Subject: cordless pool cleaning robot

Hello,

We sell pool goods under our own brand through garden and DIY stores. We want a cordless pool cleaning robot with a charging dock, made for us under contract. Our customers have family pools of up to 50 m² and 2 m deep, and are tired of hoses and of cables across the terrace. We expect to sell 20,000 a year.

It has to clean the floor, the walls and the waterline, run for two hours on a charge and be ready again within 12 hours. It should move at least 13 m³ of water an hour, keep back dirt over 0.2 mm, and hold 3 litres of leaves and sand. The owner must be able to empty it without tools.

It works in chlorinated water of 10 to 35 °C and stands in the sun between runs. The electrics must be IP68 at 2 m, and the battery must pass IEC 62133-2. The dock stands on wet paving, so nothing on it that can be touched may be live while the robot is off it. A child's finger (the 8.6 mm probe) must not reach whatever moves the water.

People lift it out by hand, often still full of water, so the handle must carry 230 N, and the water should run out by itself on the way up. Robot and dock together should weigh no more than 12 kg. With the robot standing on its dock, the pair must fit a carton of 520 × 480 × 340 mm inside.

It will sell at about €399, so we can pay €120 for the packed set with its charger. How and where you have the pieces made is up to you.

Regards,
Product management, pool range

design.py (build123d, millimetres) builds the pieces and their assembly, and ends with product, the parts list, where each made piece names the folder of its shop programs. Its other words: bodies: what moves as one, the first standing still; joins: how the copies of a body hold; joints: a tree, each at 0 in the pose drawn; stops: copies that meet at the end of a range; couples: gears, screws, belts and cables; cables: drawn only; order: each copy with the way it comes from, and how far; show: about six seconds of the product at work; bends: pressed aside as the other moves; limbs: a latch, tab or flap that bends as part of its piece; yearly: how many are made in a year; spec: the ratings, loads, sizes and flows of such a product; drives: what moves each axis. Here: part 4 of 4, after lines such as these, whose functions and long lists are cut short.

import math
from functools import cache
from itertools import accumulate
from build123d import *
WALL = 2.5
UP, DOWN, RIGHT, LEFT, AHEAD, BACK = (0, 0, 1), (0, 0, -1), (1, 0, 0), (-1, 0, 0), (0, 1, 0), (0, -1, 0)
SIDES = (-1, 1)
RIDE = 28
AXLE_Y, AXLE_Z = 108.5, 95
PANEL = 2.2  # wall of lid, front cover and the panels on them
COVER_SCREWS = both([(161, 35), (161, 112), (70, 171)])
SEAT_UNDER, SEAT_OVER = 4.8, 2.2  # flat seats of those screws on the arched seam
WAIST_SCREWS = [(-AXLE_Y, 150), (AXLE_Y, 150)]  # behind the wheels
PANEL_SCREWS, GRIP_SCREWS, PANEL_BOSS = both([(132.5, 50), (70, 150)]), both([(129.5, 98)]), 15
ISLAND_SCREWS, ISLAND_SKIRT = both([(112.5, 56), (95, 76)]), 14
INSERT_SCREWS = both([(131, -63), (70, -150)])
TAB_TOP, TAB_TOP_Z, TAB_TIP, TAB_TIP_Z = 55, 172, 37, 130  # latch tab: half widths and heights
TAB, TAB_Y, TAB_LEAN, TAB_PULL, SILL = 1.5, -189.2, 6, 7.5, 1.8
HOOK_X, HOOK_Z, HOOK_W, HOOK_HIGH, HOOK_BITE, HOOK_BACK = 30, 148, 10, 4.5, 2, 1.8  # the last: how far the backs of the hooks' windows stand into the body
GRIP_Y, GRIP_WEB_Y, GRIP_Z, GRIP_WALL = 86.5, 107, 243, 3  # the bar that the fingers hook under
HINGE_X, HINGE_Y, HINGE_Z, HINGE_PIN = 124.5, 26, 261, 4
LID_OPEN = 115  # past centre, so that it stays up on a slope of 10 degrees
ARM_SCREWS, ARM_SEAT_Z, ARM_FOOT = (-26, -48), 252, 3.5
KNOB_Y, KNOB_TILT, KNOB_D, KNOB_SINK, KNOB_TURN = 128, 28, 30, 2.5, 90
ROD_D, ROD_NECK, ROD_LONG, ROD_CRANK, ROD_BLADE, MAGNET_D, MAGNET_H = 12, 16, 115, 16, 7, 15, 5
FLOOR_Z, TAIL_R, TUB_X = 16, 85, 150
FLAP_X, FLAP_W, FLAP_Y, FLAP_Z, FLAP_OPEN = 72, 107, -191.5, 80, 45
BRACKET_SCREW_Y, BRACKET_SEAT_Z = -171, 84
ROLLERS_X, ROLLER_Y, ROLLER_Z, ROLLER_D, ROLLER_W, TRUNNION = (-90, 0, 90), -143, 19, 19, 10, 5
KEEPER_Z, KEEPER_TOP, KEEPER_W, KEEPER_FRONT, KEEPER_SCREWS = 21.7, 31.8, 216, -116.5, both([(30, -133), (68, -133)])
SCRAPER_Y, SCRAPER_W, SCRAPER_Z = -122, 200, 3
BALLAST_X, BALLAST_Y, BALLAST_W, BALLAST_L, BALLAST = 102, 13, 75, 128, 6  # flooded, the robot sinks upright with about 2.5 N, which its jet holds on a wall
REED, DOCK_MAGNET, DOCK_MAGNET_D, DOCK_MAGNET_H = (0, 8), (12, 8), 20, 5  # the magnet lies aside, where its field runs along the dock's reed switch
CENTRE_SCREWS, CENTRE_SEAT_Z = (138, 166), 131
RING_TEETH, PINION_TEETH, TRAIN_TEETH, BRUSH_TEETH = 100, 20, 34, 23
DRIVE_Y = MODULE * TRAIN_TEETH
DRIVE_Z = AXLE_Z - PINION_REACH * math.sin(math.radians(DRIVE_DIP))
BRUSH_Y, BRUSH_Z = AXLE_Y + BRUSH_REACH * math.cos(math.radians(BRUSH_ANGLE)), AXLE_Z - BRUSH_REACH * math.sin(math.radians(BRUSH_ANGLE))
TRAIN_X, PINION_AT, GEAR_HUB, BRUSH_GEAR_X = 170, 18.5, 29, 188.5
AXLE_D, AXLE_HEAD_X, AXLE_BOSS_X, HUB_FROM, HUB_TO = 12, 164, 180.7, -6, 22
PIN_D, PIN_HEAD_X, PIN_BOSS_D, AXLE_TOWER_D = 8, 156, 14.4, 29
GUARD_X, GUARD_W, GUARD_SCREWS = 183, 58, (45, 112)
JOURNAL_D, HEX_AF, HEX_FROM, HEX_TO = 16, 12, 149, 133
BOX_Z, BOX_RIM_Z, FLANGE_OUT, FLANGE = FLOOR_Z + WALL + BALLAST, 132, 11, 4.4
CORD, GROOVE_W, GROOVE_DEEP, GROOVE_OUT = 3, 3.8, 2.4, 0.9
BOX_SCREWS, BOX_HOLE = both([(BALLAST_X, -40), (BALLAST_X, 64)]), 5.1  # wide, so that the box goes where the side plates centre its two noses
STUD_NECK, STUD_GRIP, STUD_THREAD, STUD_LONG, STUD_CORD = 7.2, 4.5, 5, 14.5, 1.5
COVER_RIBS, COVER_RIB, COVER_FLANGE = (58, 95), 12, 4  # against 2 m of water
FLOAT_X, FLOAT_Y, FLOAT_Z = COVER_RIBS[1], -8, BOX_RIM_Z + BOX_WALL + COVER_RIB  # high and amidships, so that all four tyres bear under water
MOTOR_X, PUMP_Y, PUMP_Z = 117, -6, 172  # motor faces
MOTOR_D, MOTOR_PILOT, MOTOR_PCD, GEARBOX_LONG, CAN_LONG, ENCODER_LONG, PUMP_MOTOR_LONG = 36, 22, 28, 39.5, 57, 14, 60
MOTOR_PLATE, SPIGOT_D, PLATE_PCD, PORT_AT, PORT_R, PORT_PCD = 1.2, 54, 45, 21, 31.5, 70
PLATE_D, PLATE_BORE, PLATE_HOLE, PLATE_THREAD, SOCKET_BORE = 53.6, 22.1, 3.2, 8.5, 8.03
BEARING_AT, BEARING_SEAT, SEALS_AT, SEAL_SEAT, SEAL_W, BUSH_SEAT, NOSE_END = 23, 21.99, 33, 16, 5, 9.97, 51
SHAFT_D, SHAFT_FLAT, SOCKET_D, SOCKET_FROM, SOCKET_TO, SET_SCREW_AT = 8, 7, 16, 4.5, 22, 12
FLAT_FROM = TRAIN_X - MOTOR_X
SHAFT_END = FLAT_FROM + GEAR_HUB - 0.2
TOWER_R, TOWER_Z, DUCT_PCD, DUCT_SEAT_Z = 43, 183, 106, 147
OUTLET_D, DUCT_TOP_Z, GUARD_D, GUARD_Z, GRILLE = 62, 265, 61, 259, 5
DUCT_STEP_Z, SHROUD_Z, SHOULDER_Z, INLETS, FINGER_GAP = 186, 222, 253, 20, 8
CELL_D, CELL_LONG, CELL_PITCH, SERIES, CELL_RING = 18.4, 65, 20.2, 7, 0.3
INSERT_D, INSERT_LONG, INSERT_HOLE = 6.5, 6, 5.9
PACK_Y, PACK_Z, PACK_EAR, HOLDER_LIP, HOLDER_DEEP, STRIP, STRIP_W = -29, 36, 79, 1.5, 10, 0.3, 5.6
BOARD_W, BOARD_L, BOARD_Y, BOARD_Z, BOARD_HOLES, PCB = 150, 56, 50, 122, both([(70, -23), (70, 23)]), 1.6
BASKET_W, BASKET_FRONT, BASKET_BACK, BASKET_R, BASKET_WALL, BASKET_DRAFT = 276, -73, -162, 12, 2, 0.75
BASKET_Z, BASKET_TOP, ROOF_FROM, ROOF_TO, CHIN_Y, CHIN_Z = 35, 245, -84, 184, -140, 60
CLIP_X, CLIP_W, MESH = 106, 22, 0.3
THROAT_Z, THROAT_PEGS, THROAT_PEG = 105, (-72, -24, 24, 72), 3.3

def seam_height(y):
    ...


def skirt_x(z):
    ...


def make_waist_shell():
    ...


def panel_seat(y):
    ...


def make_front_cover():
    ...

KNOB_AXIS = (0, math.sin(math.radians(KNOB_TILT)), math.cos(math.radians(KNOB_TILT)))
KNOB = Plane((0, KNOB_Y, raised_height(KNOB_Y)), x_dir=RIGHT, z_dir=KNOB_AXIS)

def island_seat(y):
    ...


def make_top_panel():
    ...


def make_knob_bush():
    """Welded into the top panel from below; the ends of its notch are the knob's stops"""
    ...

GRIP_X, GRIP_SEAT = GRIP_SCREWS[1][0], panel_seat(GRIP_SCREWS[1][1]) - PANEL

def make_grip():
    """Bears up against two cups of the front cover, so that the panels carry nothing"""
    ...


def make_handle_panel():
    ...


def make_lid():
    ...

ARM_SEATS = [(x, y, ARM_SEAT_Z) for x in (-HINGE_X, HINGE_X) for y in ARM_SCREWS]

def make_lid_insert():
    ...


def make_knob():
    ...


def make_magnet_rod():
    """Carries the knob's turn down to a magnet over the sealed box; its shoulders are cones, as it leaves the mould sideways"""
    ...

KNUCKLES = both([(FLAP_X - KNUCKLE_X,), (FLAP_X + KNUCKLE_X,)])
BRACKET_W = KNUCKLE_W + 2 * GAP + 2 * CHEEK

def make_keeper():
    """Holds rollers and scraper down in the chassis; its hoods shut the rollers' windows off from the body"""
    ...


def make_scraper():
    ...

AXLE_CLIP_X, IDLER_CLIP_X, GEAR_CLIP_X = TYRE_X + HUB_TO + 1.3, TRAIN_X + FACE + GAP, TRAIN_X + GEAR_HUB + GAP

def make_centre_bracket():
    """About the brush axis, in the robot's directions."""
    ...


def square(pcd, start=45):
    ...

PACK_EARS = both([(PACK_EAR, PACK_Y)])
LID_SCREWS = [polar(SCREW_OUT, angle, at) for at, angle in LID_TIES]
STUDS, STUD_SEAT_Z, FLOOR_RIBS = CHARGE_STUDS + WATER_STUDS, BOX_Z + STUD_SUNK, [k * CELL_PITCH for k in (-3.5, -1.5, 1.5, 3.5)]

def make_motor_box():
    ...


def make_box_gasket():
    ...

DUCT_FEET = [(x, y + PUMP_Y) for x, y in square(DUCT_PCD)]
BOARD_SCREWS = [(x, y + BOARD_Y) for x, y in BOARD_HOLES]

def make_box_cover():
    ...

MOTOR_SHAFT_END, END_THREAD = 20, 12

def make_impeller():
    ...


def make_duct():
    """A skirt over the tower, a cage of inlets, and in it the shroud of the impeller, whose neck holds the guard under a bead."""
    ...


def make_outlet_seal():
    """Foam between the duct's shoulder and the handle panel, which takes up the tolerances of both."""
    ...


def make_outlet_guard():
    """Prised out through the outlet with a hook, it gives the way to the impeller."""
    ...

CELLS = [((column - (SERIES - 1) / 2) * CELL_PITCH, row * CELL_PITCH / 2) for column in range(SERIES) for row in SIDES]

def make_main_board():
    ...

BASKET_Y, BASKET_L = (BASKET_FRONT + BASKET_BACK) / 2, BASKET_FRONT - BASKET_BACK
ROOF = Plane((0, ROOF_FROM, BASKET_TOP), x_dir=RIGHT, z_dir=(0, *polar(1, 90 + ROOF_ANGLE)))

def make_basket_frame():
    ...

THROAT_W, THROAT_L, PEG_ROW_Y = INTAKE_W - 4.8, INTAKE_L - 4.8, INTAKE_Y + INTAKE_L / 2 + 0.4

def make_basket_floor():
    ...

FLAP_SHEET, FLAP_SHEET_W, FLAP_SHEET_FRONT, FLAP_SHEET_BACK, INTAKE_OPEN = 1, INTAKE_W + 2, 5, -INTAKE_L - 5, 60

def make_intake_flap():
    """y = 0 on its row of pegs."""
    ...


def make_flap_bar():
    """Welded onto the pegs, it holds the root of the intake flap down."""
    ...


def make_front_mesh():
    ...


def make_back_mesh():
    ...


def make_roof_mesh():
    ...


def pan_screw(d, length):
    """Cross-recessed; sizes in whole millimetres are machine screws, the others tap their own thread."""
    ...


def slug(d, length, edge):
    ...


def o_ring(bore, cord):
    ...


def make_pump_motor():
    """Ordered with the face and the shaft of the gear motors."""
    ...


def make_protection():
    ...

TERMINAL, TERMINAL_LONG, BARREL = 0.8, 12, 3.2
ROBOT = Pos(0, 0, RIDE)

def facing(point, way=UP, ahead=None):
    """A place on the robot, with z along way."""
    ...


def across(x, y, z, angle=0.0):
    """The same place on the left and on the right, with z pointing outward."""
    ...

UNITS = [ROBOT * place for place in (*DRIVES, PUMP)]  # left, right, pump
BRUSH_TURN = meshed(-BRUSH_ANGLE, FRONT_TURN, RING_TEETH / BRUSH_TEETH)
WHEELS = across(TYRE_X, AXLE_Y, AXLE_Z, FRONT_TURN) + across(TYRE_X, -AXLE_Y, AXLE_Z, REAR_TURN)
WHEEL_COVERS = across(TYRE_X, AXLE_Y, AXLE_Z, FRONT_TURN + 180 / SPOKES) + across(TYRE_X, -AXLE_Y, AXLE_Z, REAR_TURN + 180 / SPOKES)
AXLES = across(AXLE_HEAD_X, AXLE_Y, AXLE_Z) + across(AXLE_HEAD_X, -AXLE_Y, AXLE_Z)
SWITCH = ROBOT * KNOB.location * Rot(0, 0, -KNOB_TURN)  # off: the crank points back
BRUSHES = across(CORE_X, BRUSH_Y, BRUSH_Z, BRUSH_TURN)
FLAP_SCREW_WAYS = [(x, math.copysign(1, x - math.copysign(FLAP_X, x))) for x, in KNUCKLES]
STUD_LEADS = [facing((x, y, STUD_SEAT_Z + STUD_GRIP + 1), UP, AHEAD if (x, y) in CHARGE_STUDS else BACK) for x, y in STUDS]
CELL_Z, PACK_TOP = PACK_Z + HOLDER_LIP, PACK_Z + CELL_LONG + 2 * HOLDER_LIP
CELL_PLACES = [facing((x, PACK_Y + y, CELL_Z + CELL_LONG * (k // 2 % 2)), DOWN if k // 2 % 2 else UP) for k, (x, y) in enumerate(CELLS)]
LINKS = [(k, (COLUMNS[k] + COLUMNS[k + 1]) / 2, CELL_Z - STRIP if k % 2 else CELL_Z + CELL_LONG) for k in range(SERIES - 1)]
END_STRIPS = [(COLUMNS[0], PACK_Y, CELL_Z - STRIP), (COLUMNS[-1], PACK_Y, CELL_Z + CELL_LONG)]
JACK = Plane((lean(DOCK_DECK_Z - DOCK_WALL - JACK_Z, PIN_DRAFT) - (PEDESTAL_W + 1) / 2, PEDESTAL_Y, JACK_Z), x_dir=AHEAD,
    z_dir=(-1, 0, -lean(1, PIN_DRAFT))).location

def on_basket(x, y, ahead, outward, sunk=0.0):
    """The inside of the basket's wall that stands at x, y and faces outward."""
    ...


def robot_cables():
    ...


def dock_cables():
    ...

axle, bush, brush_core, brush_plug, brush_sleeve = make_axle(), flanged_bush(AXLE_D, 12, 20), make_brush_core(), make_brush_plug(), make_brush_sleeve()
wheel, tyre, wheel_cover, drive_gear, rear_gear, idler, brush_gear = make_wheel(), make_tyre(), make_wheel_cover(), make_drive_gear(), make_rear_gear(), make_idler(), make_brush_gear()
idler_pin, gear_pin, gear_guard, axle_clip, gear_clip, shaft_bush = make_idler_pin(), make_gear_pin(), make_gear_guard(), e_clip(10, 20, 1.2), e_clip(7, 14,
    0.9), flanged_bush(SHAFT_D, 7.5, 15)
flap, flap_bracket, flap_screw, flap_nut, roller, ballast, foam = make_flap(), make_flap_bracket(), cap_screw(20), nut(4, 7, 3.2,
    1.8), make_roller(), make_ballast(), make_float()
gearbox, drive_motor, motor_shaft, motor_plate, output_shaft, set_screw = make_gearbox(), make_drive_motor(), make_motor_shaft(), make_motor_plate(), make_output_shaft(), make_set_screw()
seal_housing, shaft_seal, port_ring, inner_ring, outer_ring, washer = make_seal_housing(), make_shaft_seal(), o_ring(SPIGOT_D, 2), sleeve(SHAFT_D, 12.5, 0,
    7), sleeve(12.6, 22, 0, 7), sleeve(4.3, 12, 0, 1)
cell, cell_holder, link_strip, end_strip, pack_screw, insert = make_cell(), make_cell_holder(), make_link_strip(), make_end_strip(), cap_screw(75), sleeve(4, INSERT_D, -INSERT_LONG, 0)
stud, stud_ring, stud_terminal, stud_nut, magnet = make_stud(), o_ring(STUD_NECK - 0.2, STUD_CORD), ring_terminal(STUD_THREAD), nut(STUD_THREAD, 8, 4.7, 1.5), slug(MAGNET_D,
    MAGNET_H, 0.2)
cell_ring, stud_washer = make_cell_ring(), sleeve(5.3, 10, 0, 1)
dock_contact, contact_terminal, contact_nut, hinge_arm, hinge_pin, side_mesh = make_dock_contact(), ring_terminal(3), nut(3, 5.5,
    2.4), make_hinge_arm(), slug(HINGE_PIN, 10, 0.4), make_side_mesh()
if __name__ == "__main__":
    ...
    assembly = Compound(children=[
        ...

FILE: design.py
        *[place * pan_screw(3.5, 13) for z in GUARD_SCREWS for place in across(GUARD_X + 2, 0, z)],  # Guard screw
        *[facing((x, FLAP_Y, FLAP_Z)) * flap for x in (-FLAP_X, FLAP_X)],  # Flap
        *[facing((x, FLAP_Y, FLAP_Z)) * flap_bracket for x, in KNUCKLES],  # Flap bracket
        *[facing((x + way * BRACKET_W / 2, FLAP_Y, FLAP_Z), (way, 0, 0)) * flap_screw for x, way in FLAP_SCREW_WAYS],  # Flap screw
        *[facing((x - way * BRACKET_W / 2, FLAP_Y, FLAP_Z), (-way, 0, 0)) * flap_nut for x, way in FLAP_SCREW_WAYS],  # Flap nut
        *[facing((x, BRACKET_SCREW_Y, BRACKET_SEAT_Z + 3)) * pan_screw(3.5, 13) for x, in KNUCKLES],  # Bracket screw
        *[facing((x, ROLLER_Y, ROLLER_Z), RIGHT) * roller for x in ROLLERS_X],  # Roller
        facing((0, SCRAPER_Y, 0)) * make_scraper(),  # Scraper-1
        ROBOT * make_keeper(),  # Keeper-1
        *[facing((x, y, FLOOR_Z), DOWN) * pan_screw(3.5, 13) for x, y in KEEPER_SCREWS],  # Keeper screw
        *[facing((x, BALLAST_Y, FLOOR_Z + WALL)) * ballast for x in (-BALLAST_X, BALLAST_X)],  # Ballast
        *[facing((x, FLOAT_Y, FLOAT_Z)) * foam for x in (-FLOAT_X, FLOAT_X)],  # Float
        facing((*DOCK_MAGNET, FLOOR_Z + WALL)) * slug(DOCK_MAGNET_D, DOCK_MAGNET_H, 0.2),  # Docking magnet-1
        facing((0, BRUSH_Y, BRUSH_Z)) * make_centre_bracket(),  # Centre bracket-1
        *[facing((0, y, CENTRE_SEAT_Z + WALL)) * pan_screw(3.5, 13) for y in CENTRE_SCREWS],  # Centre screw
        *[place * brush_core for place in BRUSHES],  # Brush core
        *[place * brush_plug for place in BRUSHES],  # Brush plug
        *[place * brush_sleeve for place in BRUSHES],  # Brush sleeve
        *[place * brush_gear for place in across(BRUSH_GEAR_X, BRUSH_Y, BRUSH_Z, BRUSH_TURN)],  # Brush gear
        *[place * pan_screw(3.5, 13) for place in across(HEX_TO + WALL, BRUSH_Y, BRUSH_Z)],  # Brush screw
        *[place * axle for place in AXLES],  # Axle
        *[place * wheel for place in WHEELS],  # Wheel
        *[place * tyre for place in WHEELS],  # Tyre
        *[place * wheel_cover for place in WHEEL_COVERS],  # Wheel cover
        *[place * Pos(0, 0, HUB_FROM) * Rot(0, 180, 0) * bush for place in WHEELS],  # Inner bush
        *[place * Pos(0, 0, HUB_TO) * bush for place in WHEELS],  # Outer bush
        *[place * Pos(0, 0, AXLE_CLIP_X - AXLE_HEAD_X) * axle_clip for place in AXLES],  # Axle clip
        *[place * idler_pin for place in across(PIN_HEAD_X, 0, DRIVE_Z)],  # Idler pin
        *[place * idler for place in across(TRAIN_X, 0, DRIVE_Z, 180 / TRAIN_TEETH)],  # Idler
        *[place * gear_clip for place in across(IDLER_CLIP_X, 0, DRIVE_Z, 90)],  # Idler clip
        *[place * gear_pin for place in across(PIN_HEAD_X, -DRIVE_Y, DRIVE_Z)],  # Gear pin
        *[place * rear_gear for place in across(TRAIN_X, -DRIVE_Y, DRIVE_Z)],  # Rear gear
        *[place * gear_clip for place in across(GEAR_CLIP_X, -DRIVE_Y, DRIVE_Z, 90)],  # Gear clip
        *[place * drive_gear for place in across(TRAIN_X, DRIVE_Y, DRIVE_Z)],  # Drive gear
        ROBOT * make_motor_box(),  # Motor box-1
        *[facing((x, y, FLOOR_Z), DOWN) * pan_screw(4.2, 19) for x, y in BOX_SCREWS],  # Box screw
        facing((0, 0, BOX_RIM_Z - GROOVE_DEEP / 2)) * make_box_gasket(),  # Box gasket-1
        ROBOT * make_box_cover(),  # Box cover-1
        *[facing((x, y, BOX_RIM_Z + COVER_FLANGE)) * pan_screw(3.5, 13) for x, y in LID_SCREWS],  # Box cover screw
        *[unit * gearbox for unit in UNITS[:2]],  # Gearbox
        *[unit * drive_motor for unit in UNITS[:2]],  # Drive motor
        *[unit * motor_shaft for unit in UNITS[:2]],  # Gearbox shaft
        UNITS[2] * make_pump_motor(),  # Pump motor-1
        UNITS[2] * motor_shaft,  # Pump rotor-1
        *[unit * motor_plate for unit in UNITS],  # Motor plate
        *[unit * Pos(x, y, MOTOR_PLATE) * pan_screw(3, 6) for unit in UNITS for x, y in square(MOTOR_PCD)],  # Motor screw
        *[unit * Pos(x, y) * Rot(0, 180, 0) * pan_screw(3, 8) for unit in UNITS for x, y in square(PLATE_PCD, 0)],  # Plate screw
        *[unit * output_shaft for unit in UNITS],  # Output shaft
        *[unit * Pos(SOCKET_D / 2, 0, SET_SCREW_AT) * Rot(0, 90, 0) * set_screw for unit in UNITS],  # Set screw
        *[unit * seal_housing for unit in UNITS],  # Seal housing
        *[unit * Pos(0, 0, BEARING_AT) * inner_ring for unit in UNITS],  # Bearing inner ring
        *[unit * Pos(0, 0, BEARING_AT) * outer_ring for unit in UNITS],  # Bearing outer ring
        *[unit * Pos(0, 0, SEALS_AT + k * SEAL_W) * shaft_seal for unit in UNITS for k in range(2)],  # Shaft seal
        *[unit * Pos(0, 0, NOSE_END) * shaft_bush for unit in UNITS],  # Shaft bush
        *[unit * Pos(0, 0, PORT_AT - 0.8) * port_ring for unit in UNITS],  # Port O-ring
        *[unit * Pos(x, y, PORT_AT + 3) * pan_screw(3.5, 13) for unit in UNITS for x, y in square(PORT_PCD)],  # Port screw
        *[unit * Pos(0, 0, FLAT_FROM + GEAR_HUB) * washer for unit in UNITS],  # End washer
        *[unit * Pos(0, 0, FLAT_FROM + GEAR_HUB + 1) * pan_screw(4, 10) for unit in UNITS],  # End screw
        UNITS[2] * make_impeller(),  # Impeller-1
        facing((0, PUMP_Y, 0)) * make_duct(),  # Duct-1
        *[facing((x, y, DUCT_SEAT_Z + WALL)) * pan_screw(3.5, 13) for x, y in DUCT_FEET],  # Duct screw
        facing((0, PUMP_Y, GUARD_Z)) * make_outlet_guard(),  # Outlet guard-1
        facing((0, PUMP_Y, SHOULDER_Z)) * make_outlet_seal(),  # Outlet seal-1
        *[facing((0, PACK_Y, z), way, RIGHT) * cell_holder for z, way in ((PACK_Z, UP), (PACK_TOP, DOWN))],  # Cell holder
        *[place * cell for place in CELL_PLACES],  # Cell
        *[place * cell_ring for place in CELL_PLACES],  # Cell ring
        *[facing((x, PACK_Y, z)) * link_strip for k, x, z in LINKS],  # Link strip
        *[facing(point) * end_strip for point in END_STRIPS],  # End strip
        facing((0, PACK_Y, PACK_TOP)) * make_protection(),  # Protection module-1
        *[facing((x, y, PACK_Z)) * insert for x, y in PACK_EARS],  # Pack insert
        *[facing((x, y, PACK_TOP)) * pack_screw for x, y in PACK_EARS],  # Pack screw
        *[facing((x, y, STUD_SEAT_Z)) * stud for x, y in STUDS],  # Stud
        *[facing((x, y, STUD_SEAT_Z + 1)) * stud_ring for x, y in STUDS],  # Stud O-ring
        *[facing((x, y, STUD_SEAT_Z + STUD_GRIP)) * stud_washer for x, y in STUDS],  # Stud washer
        *[lead * stud_terminal for lead in STUD_LEADS],  # Stud terminal
        *[lead * Pos(0, 0, TERMINAL) * stud_nut for lead in STUD_LEADS],  # Stud nut
        facing((0, BOARD_Y, BOARD_Z), DOWN, LEFT) * make_main_board(),  # Main board-1
        *[facing((x, y, BOARD_Z - PCB), DOWN) * pan_screw(2.9, 9.5) for x, y in BOARD_SCREWS],  # Board screw
        ROBOT * make_basket_frame(),  # Basket frame-1
        ROBOT * make_basket_floor(),  # Basket floor-1
        facing((0, PEG_ROW_Y, THROAT_Z)) * make_intake_flap(),  # Intake flap-1
        facing((0, PEG_ROW_Y, THROAT_Z + FLAP_SHEET)) * make_flap_bar(),  # Flap bar-1
        on_basket(0, BASKET_FRONT, RIGHT, AHEAD) * make_front_mesh(),  # Front mesh-1
        on_basket(0, BASKET_BACK, LEFT, BACK) * make_back_mesh(),  # Back mesh-1
        *[on_basket(side * BASKET_W / 2, 0, AHEAD, (side, 0, 0), MESH * (side > 0)) * side_mesh for side in SIDES],  # Side mesh
        ROBOT * ROOF.offset(-BASKET_WALL - MESH).location * make_roof_mesh(),  # Roof mesh-1
        ROBOT * make_waist_shell(),  # Waist shell-1
        *[place * pan_screw(4.2, 19) for y, z in WAIST_SCREWS for place in across(skirt_x(z), y, z)],  # Waist screw
        ROBOT * make_front_cover(),  # Front cover-1
        *[facing((x, y, seam_height(y) - SEAT_UNDER), DOWN) * pan_screw(4.2, 19) for x, y in COVER_SCREWS],  # Front cover screw
        ROBOT * make_top_panel(),  # Top panel-1
        *[facing((x, y, panel_seat(y) - PANEL), DOWN) * pan_screw(3.5, 13) for x, y in PANEL_SCREWS],  # Panel screw
        ROBOT * make_grip(),  # Grip-1
        *[facing((x, y, GRIP_SEAT - GRIP_WALL), DOWN) * pan_screw(3.5, 16) for x, y in GRIP_SCREWS],  # Grip screw
        ROBOT * make_handle_panel(),  # Handle panel-1
        *[facing((x, y, island_seat(y) - PANEL), DOWN) * pan_screw(2.9, 9.5) for x, y in ISLAND_SCREWS],  # Handle screw
        SWITCH * make_knob_bush(),  # Knob bush-1
        SWITCH * make_knob(),  # Knob-1
        SWITCH * make_magnet_rod(),  # Magnet rod-1
        SWITCH * Pos(0, 0, -8) * o_ring(10, 1.5),  # Knob O-ring-1
        SWITCH * Pos(ROD_CRANK, 0, -ROD_LONG) * magnet,  # Switch magnet-1
        ROBOT * make_lid(),  # Lid-1
        ROBOT * make_lid_insert(),  # Lid insert-1
        *[facing((x, y, panel_seat(y) - PANEL), DOWN) * pan_screw(3.5, 13) for x, y in INSERT_SCREWS],  # Insert screw
        *[facing((x, HINGE_Y, HINGE_Z)) * hinge_arm for x in (-HINGE_X, HINGE_X)],  # Hinge arm
        *[facing((x, y, z - ARM_FOOT), DOWN) * pan_screw(3.5, 13) for x, y, z in ARM_SEATS],  # Arm screw
        *[place * hinge_pin for place in across(HINGE_X - 5, HINGE_Y, HINGE_Z)],  # Hinge pin
    ])


# ================================================================ product
def made(name, material, finish, folder=None, **more):
    return {name: {"folder": folder or name.lower().replace(" ", "_"), "material": material, "finish": finish, **more}}


def bought(what, *names, **more):
    return {name: {"bought": what, **more} for name in names}


def copies(name, first, last=None, step=1):
    return [f"{name}-{k}" for k in range(first, (last or first) + 1, step)]


def against(way):
    return tuple(-value for value in way)


def put(names, way, travel=30, **more):
    return {"put": [names] if isinstance(names, str) else names, "from": list(way), "travel": travel, **more}


def built(name, *steps):
    """A group that is put together aside; it starts with the copies named first."""
    return {"group": name, "steps": [{"put": steps[0]}, *steps[1:]]}


def hinge(name, point, axis=LEFT, on="robot", **more):
    return {"name": name, "type": "hinge", "on": on, "moves": name, "at": [point[0], point[1], point[2] + RIDE], "axis": list(axis), **more}


BLACK, GREY, BLUE, WHITE, TURQUOISE = "#1b1c1e plastic", "#2e3033 plastic", "#1fb0dc rubber", "white plastic", "#00c4d8 clear"
STAINLESS = {"material": "stainless steel 316", "finish": "stainless steel"}
GEAR_MOTOR, PUMP_MOTOR = "planetary gear motor 36 mm, 24 V, 110 rpm, 1.5 N m, encoder", "brushless motor 36 x 60, 24 V, 40 W, 2800 rpm, 0.14 N m"
FACE_THREADS = [{"male": False, "d": 3, "pitch": 0.5, "from": [x, y, 0], "to": [x, y, -7]} for x, y in square(MOTOR_PCD)]
PIECES = {
    **made("Dock", "ABS V0", GREY), **made("Dock cover", "ABS V0", GREY), **made("Dock board", "FR4", "green"),
    **made("Dock contact", "phosphor bronze", "nickel", flexible=True),
    **made("Chassis", "ASA", BLACK), **made("Left side plate", "ASA", BLACK), **made("Right side plate", "ASA", BLACK), **made("Gear guard", "ASA", BLACK),
    **made("Flap", "PP", BLACK), **made("Flap bracket", "acetal (POM)", BLACK), **made("Roller", "acetal (POM)", BLACK),
    **made("Scraper", "TPE", "black rubber"),
    **made("Keeper", "ASA", BLACK),
    **made("Ballast", "stainless steel 316", "stainless steel"), **made("Float", "foam", "light grey foam"), **made("Centre bracket", "acetal (POM)", BLACK),
    **made("Brush core", "ABS", BLACK), **made("Brush plug", "acetal (POM)", BLACK), **made("Brush sleeve", "TPE", "black rubber"),
    **made("Brush gear", "acetal (POM)", BLACK),
    **made("Axle", "stainless steel 316", "stainless steel"), **made("Idler pin", "stainless steel 316", "stainless steel"),
    **made("Gear pin", "stainless steel 316", "stainless steel"),
    **made("Wheel", "acetal (POM)", BLACK), **made("Tyre", "TPU", BLUE), **made("Wheel cover", "ASA", GREY),
    **made("Idler", "acetal (POM)", BLACK), **made("Rear gear", "acetal (POM)", BLACK), **made("Drive gear", "acetal (POM)", BLACK),
    **made("Motor box", "PC-ABS V0", GREY), **made("Box cover", "PC-ABS V0", GREY), **made("Box gasket", "silicone", "red rubber"),
    **made("Seal housing", "aluminium A380", "black paint",
    threads=[{"male": False, "d": 3, "pitch": 0.5, "from": [x, y, MOTOR_PLATE], "to": [x, y, MOTOR_PLATE + PLATE_THREAD]} for x, y in square(PLATE_PCD, 0)]),
    **made("Motor plate", "galvanised steel DX51D", "zinc steel"),
    **made("Output shaft", "stainless steel 316", "stainless steel", threads=[{"male": False, "d": 4, "pitch": 0.7, "from": [0, 0, SHAFT_END],
    "to": [0, 0, SHAFT_END - END_THREAD]}, {"male": False, "d": 4, "pitch": 0.7, "from": [SOCKET_D / 2, 0, SET_SCREW_AT],
    "to": [SHAFT_D / 2, 0, SET_SCREW_AT]}]),
    **made("Impeller", "PP-GF30", BLACK), **made("Duct", "ASA", BLACK), **made("Outlet guard", "ASA", BLACK), **made("Outlet seal", "foam", "black foam"),
    **made("Cell holder", "PC-ABS V0", BLACK), **made("Link strip", "steel DC01", "nickel"), **made("End strip", "steel DC01", "nickel"),
    **made("Stud", "stainless steel 316", "stainless steel", threads=[{"male": True, "d": STUD_THREAD, "pitch": 0.8, "from": [0, 0, STUD_LONG],
    "to": [0, 0, STUD_GRIP + 1.2]}]), **made("Main board", "FR4", "green"),
    **made("Basket frame", "PP", WHITE), **made("Basket floor", "PP", WHITE), **made("Intake flap", "silicone", "light grey rubber"),
    **made("Flap bar", "PP", WHITE),
    **{name: entry for side in ("Front", "Back", "Side", "Roof") for name, entry in made(f"{side} mesh", "fabric", "light grey fabric").items()},
    **made("Waist shell", "ASA", GREY), **made("Front cover", "ASA", GREY), **made("Top panel", "ASA", GREY), **made("Handle panel", "ASA", GREY),
    **made("Knob", "ASA", BLACK), **made("Knob bush", "ASA", BLACK), **made("Magnet rod", "ASA", BLACK), **made("Lid", "PC", TURQUOISE),
    **made("Lid insert", "ASA", GREY), **made("Hinge arm", "acetal (POM)", BLACK), **made("Grip", "PP-GF30", GREY),
    **bought("TAPPING 2.9x9.5", "Dock board screw", "Dock cover screw", "Board screw", "Handle screw", **STAINLESS),
    **bought("TAPPING 3.5x13", "Guard screw", "Bracket screw", "Centre screw", "Brush screw", "Box cover screw", "Port screw", "Duct screw", "Panel screw",
    "Insert screw", "Arm screw", "Keeper screw", **STAINLESS), **bought("TAPPING 3.5x16", "Grip screw", **STAINLESS),
    **bought("TAPPING 4.2x19", "Waist screw", "Side screw", "Box screw", "Front cover screw", **STAINLESS),
    **bought("ISO7045 M3x6", "Motor screw"), **bought("ISO7045 M3x8", "Contact screw", "Plate screw", **STAINLESS),

    **bought("ISO7045 M4x10", "End screw", **STAINLESS),
    **bought("ISO4762 M4x20", "Flap screw", **STAINLESS), **bought("ISO4762 M4x75", "Pack screw"), **bought("ISO4026 M4x5", "Set screw"),
    **bought("self-cutting threaded insert M4, 6.5 x 6, brass", "Pack insert", material="brass", finish="brass", grams=1,
    threads=[{"male": male, "d": d, "pitch": pitch, "from": [0, 0, 0], "to": [0, 0, -INSERT_LONG]} for male, d, pitch in ((True, INSERT_D, -0.75), (False, 4, 0.7))]),
    **bought("ISO4032 M3", "Contact nut", **STAINLESS), **bought("ISO10511 M4", "Flap nut", **STAINLESS), **bought("ISO7040 M5", "Stud nut", **STAINLESS),
    **bought("ISO4035 M8x1", "Socket nut"), **bought("ISO7089 M5", "Stud washer", **STAINLESS),
    **bought("large washer ISO7093 M4, 12 x 1, stainless steel", "End washer", grams=0.8, **STAINLESS),
    **bought("hinge pin for plastics 4 x 10, knurled at one end, stainless steel", "Hinge pin", grams=1, **STAINLESS),
    **bought("DIN6799 10", "Axle clip", **STAINLESS), **bought("DIN6799 7", "Idler clip", "Gear clip", **STAINLESS),
    **bought("flanged plain bush 12 x 14 x 12, flange 20, plastic", "Inner bush", "Outer bush", material="filled pps with solid lubricant",
    finish="dark grey plastic", grams=0.94),
    **bought("flanged plain bush 8 x 10 x 7.5, flange 15, plastic", "Shaft bush", material="filled pps with solid lubricant", finish="dark grey plastic",
    grams=0.45),
    **bought("BEARING 608", "Bearing inner ring", "Bearing outer ring"),
    **bought("rotary shaft seal 8 x 16 x 5, type A, fkm", "Shaft seal", material="rubber FKM", finish="black rubber", grams=1.8),
    **bought("ORING 54x2", "Port O-ring", material="rubber EPDM"), **bought("ORING 7x1.5", "Stud O-ring", material="rubber EPDM"),
    **bought("ORING 10x1.5", "Knob O-ring", material="rubber EPDM"),
    **bought("MAGNET 20x5", "Docking magnet"), **bought("MAGNET 15x5", "Switch magnet"), **bought("JACK 5.5x2.1", "Supply socket"),
    **bought("lithium-ion cell 18650, 3.6 V, 3200 mAh, steel can with bare ends for spot welding", "Cell", material="steel, nickel-plated",
    finish="green plastic", grams=48),
    **bought("insulating ring for 18650 cells, fibre paper, self-adhesive", "Cell ring", material="paper", finish="green paper", grams=0.05),
    **bought("crimp ring terminal M3, bare, 0.5-1 mm2", "Contact terminal", material="copper, tinned", finish="tin", grams=0.4),
    **bought("crimp ring terminal M5, bare, 0.5-1 mm2", "Stud terminal", material="copper, tinned", finish="tin", grams=0.5),
    **bought("battery protection module 7S lithium-ion 25.2 V 15 A, with balancing and two thermistors", "Protection module", material="FR4", finish="green",
    grams=32),
    **bought(GEAR_MOTOR, "Gearbox", material="steel and zinc", finish="steel", grams=181.7, threads=FACE_THREADS),
    **bought(GEAR_MOTOR, "Drive motor", material="zinc steel", finish="grey zinc steel", grams=227),
    **bought(GEAR_MOTOR, "Gearbox shaft", material="steel C45", finish="steel", grams=11),
    **bought(PUMP_MOTOR, "Pump motor", material="steel and aluminium", finish="black paint", grams=250, threads=FACE_THREADS),
    **bought(PUMP_MOTOR, "Pump rotor", material="steel C45", finish="steel", grams=11),
}

HANDS = {"left": (1, LEFT), "right": (2, RIGHT)}  # number of the side's copies, and the way out
TURNING = ("Output shaft", "Set screw", "Bearing inner ring", "End washer", "End screw")
WHEEL_PIECES = ("Wheel", "Tyre", "Wheel cover", "Inner bush", "Outer bush")
MESHES = ["Front mesh-1", "Back mesh-1", "Side mesh-1", "Side mesh-2", "Roof mesh-1"]
BODIES = {
    "dock": ["Dock-1", "Dock cover-1", "Dock board-1", "Supply socket-1", "Socket nut-1", *copies("Dock cover screw", 1, 4),
             *(name for piece in ("Dock board screw", "Dock contact", "Contact screw", "Contact terminal", "Contact nut") for name in copies(piece, 1, 2))],
    "impeller": ["Impeller-1", "Pump rotor-1", *(f"{piece}-3" for piece in TURNING)],
    "lid": ["Lid-1", "Lid insert-1", *copies("Insert screw", 1, 4), *copies("Hinge arm", 1, 2), *copies("Arm screw", 1, 4)],
    "basket": ["Basket frame-1", "Basket floor-1", "Intake flap-1", "Flap bar-1", *MESHES],
    "knob": ["Knob-1", "Magnet rod-1", "Knob O-ring-1", "Switch magnet-1"],
    **{f"roller {k}": [f"Roller-{k}"] for k in range(1, len(ROLLERS_X) + 1)},
}
JOINTS = [
    {"name": "lift", "type": "slide", "on": "dock", "moves": "robot", "at": [0, 0, RIDE], "axis": list(UP), "range": [0, 110], "lifts_off": True,
    "comes_out": True},
    hinge("impeller", (0, PUMP_Y, PUMP_Z), UP),
    hinge("lid", (0, HINGE_Y, HINGE_Z), range=[0, LID_OPEN], after={"latch": TAB_PULL}),
    {"name": "basket", "type": "slide", "on": "robot", "moves": "basket", "at": [0, BASKET_Y, RIDE + BASKET_Z], "axis": list(UP), "range": [0, 230],
    "comes_out": True, "holds_by": "hand", "after": {"latch": TAB_PULL, "lid": LID_OPEN}},
    hinge("knob", tuple(KNOB.origin), against(KNOB_AXIS), range=[0, KNOB_TURN], holds_by=["Knob O-ring-1", "Knob bush-1"]),
    *(hinge(f"roller {k}", (x, ROLLER_Y, ROLLER_Z)) for k, x in enumerate(ROLLERS_X, 1)),
]
STOPS = [{"joint": "lid", "at": LID_OPEN, "between": ["Hinge arm-1", "Top panel-1"]}, {"joint": "lid", "at": 0, "between": ["Lid-1", "Waist shell-1"]},
         {"joint": "basket", "at": 0, "between": ["Basket floor-1", "Chassis-1"]},
         *({"joint": "knob", "at": end, "between": ["Magnet rod-1", "Knob bush-1"]} for end in (0, KNOB_TURN))]
COUPLES, MOTORS = [], [{"joint": "impeller", "by": ["Pump motor-1", "Pump rotor-1"], "rated": 0.14, "peak": 0.18, "speed": 16800}]
# Plastics are welded by ultrasound, the cells' strips by spot welds; the glue is epoxy, and covers the magnets against the water.
# Cell rings and outlet seal come with their own adhesive. The shaft seals are packed with grease, and go over the shafts' flats on a fitting sleeve.
# Set screws, end screws, motor, plate and pack screws go in with thread locker, which no join names
# The intake flap is stretched over its pegs and held down by its bar
JOINS = [
    ["Docking magnet-1", "Chassis-1", "glue"], ["Switch magnet-1", "Magnet rod-1", "glue"], ["Knob-1", "Magnet rod-1", "glue"],
    ["Knob bush-1", "Top panel-1", "weld"], ["Outlet guard-1", "Duct-1", "snap"], ["Outlet seal-1", "Duct-1", "glue"],
    *([f"Cell ring-{k}", f"Cell-{k}", "glue"] for k in range(1, len(CELLS) + 1)),
    ["Basket floor-1", "Basket frame-1", "snap"], ["Intake flap-1", "Basket floor-1", "press"], ["Flap bar-1", "Basket floor-1", "weld"],
    *([mesh, "Basket frame-1", "weld"] for mesh in MESHES), ["Protection module-1", "Cell holder-2", "glue"],
    *([f"Link strip-{k + 1}", f"Cell-{2 * k + n}", "weld"] for k, x, z in LINKS for n in range(1, 5)),
    *([f"End strip-{k}", f"Cell-{first + n}", "weld"] for k, first in ((1, 1), (2, 2 * SERIES - 1)) for n in range(2)),
    *([name, f"Seal housing-{k}", "press"] for k in (1, 2, 3) for name in (f"Bearing outer ring-{k}", f"Shaft bush-{k}", *copies("Shaft seal", 2 * k - 1, 2 * k))),
]
for hand, (k, out) in HANDS.items():
    plate, x = f"{hand.title()} side plate-1", out[0] * TRAIN_X
    BODIES |= {f"{hand} wheel": [f"{piece}-{k}" for piece in WHEEL_PIECES], f"{hand} rear wheel": [f"{piece}-{k + 2}" for piece in WHEEL_PIECES],
               f"{hand} drive gear": [f"{piece}-{k}" for piece in ("Drive gear", "Gearbox shaft", *TURNING)], f"{hand} idler": [f"Idler-{k}"],
               f"{hand} rear gear": [f"Rear gear-{k}"],
               f"{hand} brush": [f"Brush {piece}-{k}" for piece in ("core", "plug", "sleeve", "gear", "screw")], f"{hand} flap": [f"Flap-{k}"]}
    JOINTS += [hinge(f"{hand} {name}", (x, y, z)) for name, y, z in (("wheel", AXLE_Y, AXLE_Z), ("rear wheel", -AXLE_Y, AXLE_Z),
        ("drive gear", DRIVE_Y, DRIVE_Z), ("idler", 0, DRIVE_Z), ("rear gear", -DRIVE_Y, DRIVE_Z), ("brush", BRUSH_Y, BRUSH_Z))]
    JOINTS.append(hinge(f"{hand} flap", (out[0] * FLAP_X, FLAP_Y, FLAP_Z), range=[0, FLAP_OPEN], holds_by="load"))
    STOPS += [{"joint": f"{hand} flap", "at": 0, "between": [f"Flap-{k}", "Chassis-1"]},
        {"joint": f"{hand} flap", "at": FLAP_OPEN, "between": [f"Flap-{k}", f"Flap bracket-{k}"]}]
    COUPLES += [{"follows": f"{hand} {follows}", "drive": f"{hand} {drive}", "ratio": ratio, "between": between} for follows, drive, ratio, between in (
        ("drive gear", "wheel", RING_TEETH / PINION_TEETH, [f"Drive gear-{k}", f"Wheel-{k}"]), ("idler", "drive gear", -1, [f"Idler-{k}", f"Drive gear-{k}"]),
        ("rear gear", "idler", -1, [f"Rear gear-{k}", f"Idler-{k}"]),
        ("rear wheel", "rear gear", PINION_TEETH / RING_TEETH, [f"Wheel-{k + 2}", f"Rear gear-{k}"]),
        ("brush", "wheel", RING_TEETH / BRUSH_TEETH, [f"Brush gear-{k}", f"Wheel-{k}"]))]
    MOTORS.append({"joint": f"{hand} wheel", "by": [f"Gearbox-{k}", f"Gearbox shaft-{k}"], "rated": 6, "peak": 7.5, "speed": 132})
    JOINS += [[f"{piece}-{n}", plate, "press"] for piece, n in (("Axle", k), ("Axle", k + 2), ("Idler pin", k), ("Gear pin", k))]
    # tyres are stretched on over keys, and brush sleeves round their cores
    JOINS += [[f"{piece}-{n}", f"Wheel-{n}", how] for n in (k, k + 2)
        for piece, how in (("Tyre", "press"), ("Inner bush", "press"), ("Outer bush", "press"), ("Wheel cover", "snap"))]
    JOINS += [[f"Brush {piece}-{k}", f"Brush core-{k}", "press"] for piece in ("plug", "sleeve")]
    JOINS += [[f"Float-{k}", "Box cover-1", "press"], [f"Hinge pin-{k}", "Top panel-1", "press"]]
BODIES["robot"] = [name for piece, count in {
    "Chassis": 1, "Left side plate": 1, "Right side plate": 1, "Side screw": 8, "Gear guard": 2, "Guard screw": 4, "Flap bracket": 4, "Flap screw": 4,
    "Flap nut": 4, "Bracket screw": 4, "Scraper": 1, "Keeper": 1,
    "Keeper screw": 4, "Ballast": 2, "Float": 2, "Docking magnet": 1, "Centre bracket": 1, "Centre screw": 2, "Axle": 4, "Axle clip": 4, "Idler pin": 2,
    "Idler clip": 2, "Gear pin": 2, "Gear clip": 2, "Shaft bush": 3,
    "Motor box": 1, "Box screw": 4, "Box gasket": 1, "Box cover": 1, "Box cover screw": len(LID_SCREWS), "Gearbox": 2, "Drive motor": 2, "Pump motor": 1,
    "Motor plate": 3, "Motor screw": 12, "Plate screw": 12,
    "Seal housing": 3, "Bearing outer ring": 3, "Shaft seal": 6, "Port O-ring": 3, "Port screw": 12, "Duct": 1, "Duct screw": 4, "Outlet guard": 1,
    "Outlet seal": 1, "Cell holder": 2, "Cell": len(CELLS), "Cell ring": len(CELLS), "Stud washer": 4, "Grip": 1, "Grip screw": 2, "Link strip": len(LINKS),
    "End strip": 2, "Protection module": 1, "Pack insert": 2, "Pack screw": 2, "Stud": 4, "Stud O-ring": 4, "Stud terminal": 4, "Stud nut": 4, "Main board": 1,
    "Board screw": 4, "Waist shell": 1, "Waist screw": 4,
    "Front cover": 1, "Front cover screw": 6, "Top panel": 1, "Panel screw": 4, "Handle panel": 1, "Handle screw": 4, "Hinge pin": 2, "Knob bush": 1}.items()
    for name in copies(piece, 1, count)]


def unit_steps(k, motor, out, flat):
    """A motor with its plate, output shaft and seal housing."""
    four = lambda piece: copies(piece, 4 * k - 3, 4 * k)
    return built(f"unit {k}", motor, put(f"Motor plate-{k}", out), put(four("Motor screw"), out, 15), put(f"Output shaft-{k}", out, 25),
        put(f"Set screw-{k}", flat, 10),
                 built(f"housing {k}", [f"Seal housing-{k}"], put(f"Shaft bush-{k}", out, 15),
                 *(put(seal, against(out), 45) for seal in copies("Shaft seal", 2 * k - 1, 2 * k)[::-1]),
                 put([f"Bearing outer ring-{k}", f"Bearing inner ring-{k}"], against(out)), put(f"Port O-ring-{k}", against(out), 25)),
                 put(f"@housing {k}", out, 85), put(four("Plate screw"), against(out), 120))


def unit_in(k, out):
    return put(f"@unit {k}", out, 145), put(copies("Port screw", 4 * k - 3, 4 * k), out, 20)


def end_screw(k, out):
    return put(f"End washer-{k}", out, 10), put(f"End screw-{k}", out, 15)


def side_steps(hand, k, out):
    """Brush, side plate and gears of one side."""
    inward = against(out)
    return [built(f"{hand} brush", [f"Brush core-{k}"], put(f"Brush plug-{k}", inward, 15), put(f"Brush sleeve-{k}", out, 150)),
        put(f"@{hand} brush", out, 160),
            built(f"{hand} side", [f"{hand.title()} side plate-1"], put([f"Axle-{k}", f"Axle-{k + 2}", f"Idler pin-{k}", f"Gear pin-{k}"], inward, 70)),
            put(f"@{hand} side", out, 55), put(copies("Side screw", k, 8, 2), out, 40), put(f"Brush gear-{k}", out, 65), put(f"Brush screw-{k}", out, 80),
            put(f"Idler-{k}", out, 20), put(f"Idler clip-{k}", DOWN, 12), put(f"Drive gear-{k}", out, 35), *end_screw(k, out), put(f"Rear gear-{k}", out, 35),
            put(f"Gear clip-{k}", DOWN, 12),
            put(f"Gear guard-{k}", out, 20), put(copies("Guard screw", k, 4, 2), out, 20)]


def wheel_steps(k, out):
    return [built(f"wheel {k}", [f"Wheel-{k}"], put(f"Inner bush-{k}", against(out), 15), put(f"Outer bush-{k}", out, 25), put(f"Tyre-{k}", out, 40)),
            put(f"@wheel {k}", out, 40), put(f"Axle clip-{k}", BACK, 14), put(f"Wheel cover-{k}", out, 25)]


def flap_steps(k):
    knuckles = [(n, (FLAP_SCREW_WAYS[n - 1][1], 0, 0)) for n in (k, k + 2)]
    return [built(f"flap {k}", [f"Flap-{k}"], put([f"Flap bracket-{n}" for n, way in knuckles], UP, 20),
        *(step for n, way in knuckles for step in (put(f"Flap screw-{n}", way, 25), put(f"Flap nut-{n}", against(way), 10)))),
            put(f"@flap {k}", BACK, 35), put([f"Bracket screw-{n}" for n, way in knuckles], UP, 20)]


UNDER_TOP = [[-30 * value for value in KNOB_AXIS], [0, -130, 0]]  # down beside the knob's rod, and out at the back
ORDER = [
    {"put": ["Dock-1"]}, put(copies("Dock contact", 1, 2), UP, 10), put(copies("Contact screw", 1, 2), UP, 15), put(copies("Contact terminal", 1, 2), DOWN, 40),
    put(copies("Contact nut", 1, 2), DOWN, 40),
    put("Dock board-1", DOWN), put(copies("Dock board screw", 1, 2), DOWN, 40),
    built("dock cover", ["Dock cover-1"], put("Supply socket-1", JACK.z_axis.direction, 20), put("Socket nut-1", -JACK.z_axis.direction, 15)),
    put("@dock cover", DOWN), put(copies("Dock cover screw", 1, 4), DOWN),
    built("robot", ["Chassis-1"], put([*copies("Roller", 1, 3), "Scraper-1", "Docking magnet-1"], UP, 140), put("Keeper-1", UP, 120),
    put(copies("Keeper screw", 1, 4), DOWN, 20), *flap_steps(1), *flap_steps(2),
          put("Centre bracket-1", DOWN, 130), put(copies("Centre screw", 1, 2), UP, 25), put(copies("Ballast", 1, 2), UP, 150),
          built("sealed unit", ["Motor box-1"], put(copies("Pack insert", 1, 2), UP, 110), put(copies("Stud O-ring", 1, 4), DOWN, 10),
          put(copies("Stud", 1, 4), DOWN, 20), *(put(copies(f"Stud {piece}", 1, 4), UP, 110) for piece in ("washer", "terminal", "nut")),
                *(built(f"cell {k}", [f"Cell-{k}"], put(f"Cell ring-{k}", place.z_axis.direction, 10)) for k, place in enumerate(CELL_PLACES, 1)),
                built("battery", ["Cell holder-1"], *(put(f"@cell {k}", UP, 40) for k in range(1, len(CELLS) + 1)), put("Cell holder-2", UP, 40),
                put([*copies("Link strip", 1, len(LINKS), 2), "End strip-2"], UP, 10),
                      put([*copies("Link strip", 2, len(LINKS), 2), "End strip-1"], DOWN, 10), put("Protection module-1", UP, 10)),
                put("@battery", UP, 105), put(copies("Pack screw", 1, 2), UP, 110),
                *(step for k, out in HANDS.values() for step in (unit_steps(k, [f"Gearbox-{k}", f"Drive motor-{k}", f"Gearbox shaft-{k}"], out, AHEAD),
                *unit_in(k, out))), put("Box gasket-1", UP, 10),
                built("box cover", ["Box cover-1"], unit_steps(3, ["Pump motor-1", "Pump rotor-1"], UP, RIGHT), *unit_in(3, UP), put("Main board-1", DOWN, 20),
                put(copies("Board screw", 1, 4), DOWN, 20)),
                put("@box cover", UP), put(copies("Box cover screw", 1, len(LID_SCREWS)), UP, 20), put("Impeller-1", UP, 35), *end_screw(3, UP),
                put("Duct-1", UP, 120), put(copies("Duct screw", 1, 4), UP, 20), put("Outlet guard-1", UP, 10), put("Outlet seal-1", UP, 15),
                put(copies("Float", 1, 2), UP, 20)),
          put("@sealed unit", UP, 170), *(step for hand, (k, out) in HANDS.items() for step in side_steps(hand, k, out)), put(copies("Box screw", 1, 4), DOWN),
          built("basket", ["Basket frame-1"], {"put": ["Roof mesh-1"], "path": [[0, 0, -5], [0, 0, -220]]},
                *({"put": [mesh], "path": [[4 * value for value in way], [0, 0, -220]]} for mesh, way in zip(MESHES, (BACK, AHEAD, RIGHT, LEFT))),
                built("basket floor", ["Basket floor-1"], put("Intake flap-1", UP, 10), put("Flap bar-1", UP, 10)), put("@basket floor", DOWN, 90)),
          put("@basket", UP, 200),
          built("top", ["Top panel-1"], put("Knob bush-1", against(KNOB_AXIS), 15),
                built("rod", ["Magnet rod-1"], put("Knob O-ring-1", KNOB_AXIS, 12), put("Switch magnet-1", against(KNOB_AXIS), 10)),
                put("@rod", against(KNOB_AXIS), 25), put("Knob-1", KNOB_AXIS, 20),
                put("Front cover-1", DOWN, 140), put(copies("Panel screw", 1, 4), DOWN),
                {"put": ["Grip-1"], "path": UNDER_TOP}, put(copies("Grip screw", 1, 2), DOWN),
                {"put": ["Handle panel-1"], "path": UNDER_TOP}, put(copies("Handle screw", 1, 4), DOWN),
                put(copies("Hinge arm", 1, 2), DOWN, 40), put("Hinge pin-1", LEFT, 15), put("Hinge pin-2", RIGHT, 15), put("Waist shell-1", DOWN, 80),
                put(copies("Front cover screw", 1, 6), DOWN),
                built("lid", ["Lid-1"], put("Lid insert-1", UP), put(copies("Insert screw", 1, 4), DOWN)), {"put": ["@lid"], "path": [[0, -HOOK_BITE - 0.5, 0], [0, 0, 100]]},
                put(copies("Arm screw", 1, 4), DOWN)),
          put("@top", UP, 180), *(step for k, out in HANDS.values()
          for step in (put(copies("Waist screw", k, 4, 2), out, 20), *wheel_steps(k, out), *wheel_steps(k + 2, out)))),
    put("@robot", UP, 110),
]

product = {
    "name": "Cordless pool cleaning robot on its dock",
    "yearly": 20000,
    "pieces": PIECES,
    "bodies": BODIES,
    "joins": JOINS,
    "joints": JOINTS,
    "stops": STOPS,
    "couples": COUPLES,
    "drives": MOTORS,
    "limbs": [{"name": "latch", "of": "Lid-1", "box": [[-TAB_TOP - 2, -200, TAB_TIP_Z - 1], [TAB_TOP + 2, -180, TAB_TOP_Z - 4]],
    "at": [0, TAB_Y, RIDE + TAB_TOP_Z - 4], "axis": list(LEFT), "range": [0, TAB_PULL]},
              {"name": "intake flap", "of": "Intake flap-1",
              "box": [[-FLAP_SHEET_W / 2 - 1, FLAP_SHEET_BACK - 1, -1], [FLAP_SHEET_W / 2 + 1, -FLAP_SHEET_FRONT, FLAP_SHEET + 1]],
               "at": [0, PEG_ROW_Y - FLAP_SHEET_FRONT, RIDE + THROAT_Z + FLAP_SHEET / 2], "axis": list(LEFT), "range": [0, INTAKE_OPEN]}],
    "bends": [[f"Dock contact-{k}", f"Stud-{k}"] for k in (1, 2)],
    # Battery: 25.2 V, 6.4 Ah (7S2P), through the protection module, a 7.5 A fuse and the main switch: a P-channel FET that the knob's magnet
    # turns on by a reed switch. Off, the drives are dead and the pack feeds nothing. Logic: 3.3 V, 0.15 A, stepped down from switch or charger.
    # Left and right gear motor: a DRV8871 each, limited to 1.5 A; two cores for the motor and a four-core ribbon for its Hall encoder.
    # Pump motor: DRV8316 (8 A), limited to 3 A, on a three-core lead; the controller reads its fault and restarts it.
    # Water sensor: two studs on a two-core lead. A sounder tells on, charging, full and fault.
    "cables": robot_cables() + dock_cables(),
    "order": ORDER,
    "show": [{"move": {"lift": 110, "knob": KNOB_TURN}, "seconds": 1},
    {"move": {"left wheel": 240, "right wheel": 240, "impeller": 2160, "intake flap": INTAKE_OPEN}, "seconds": 2, "steady": True},
             {"move": {"left wheel": 360, "right wheel": 120, "impeller": 3240}, "seconds": 1, "steady": True},
             {"move": {"left flap": FLAP_OPEN, "right flap": FLAP_OPEN, "intake flap": 0, "knob": 0}, "seconds": 0.5},
             {"move": {"lift": 0, "left flap": 0, "right flap": 0, "latch": TAB_PULL}, "seconds": 0.7}, {"move": {"lid": LID_OPEN}, "seconds": 0.9},
             {"move": {"basket": 230}, "seconds": 0.9}],
    "spec": {"grams": 9500, "volts": 25.2, "watts": 62, "ip": 68, "run_hours": 2,
             "loads": [{"on": "Grip-1", "newtons": 230, "way": list(UP), "at": [0, GRIP_SCREWS[0][1], RIDE + GRIP_Z]}]},  # lifted out full of water
}
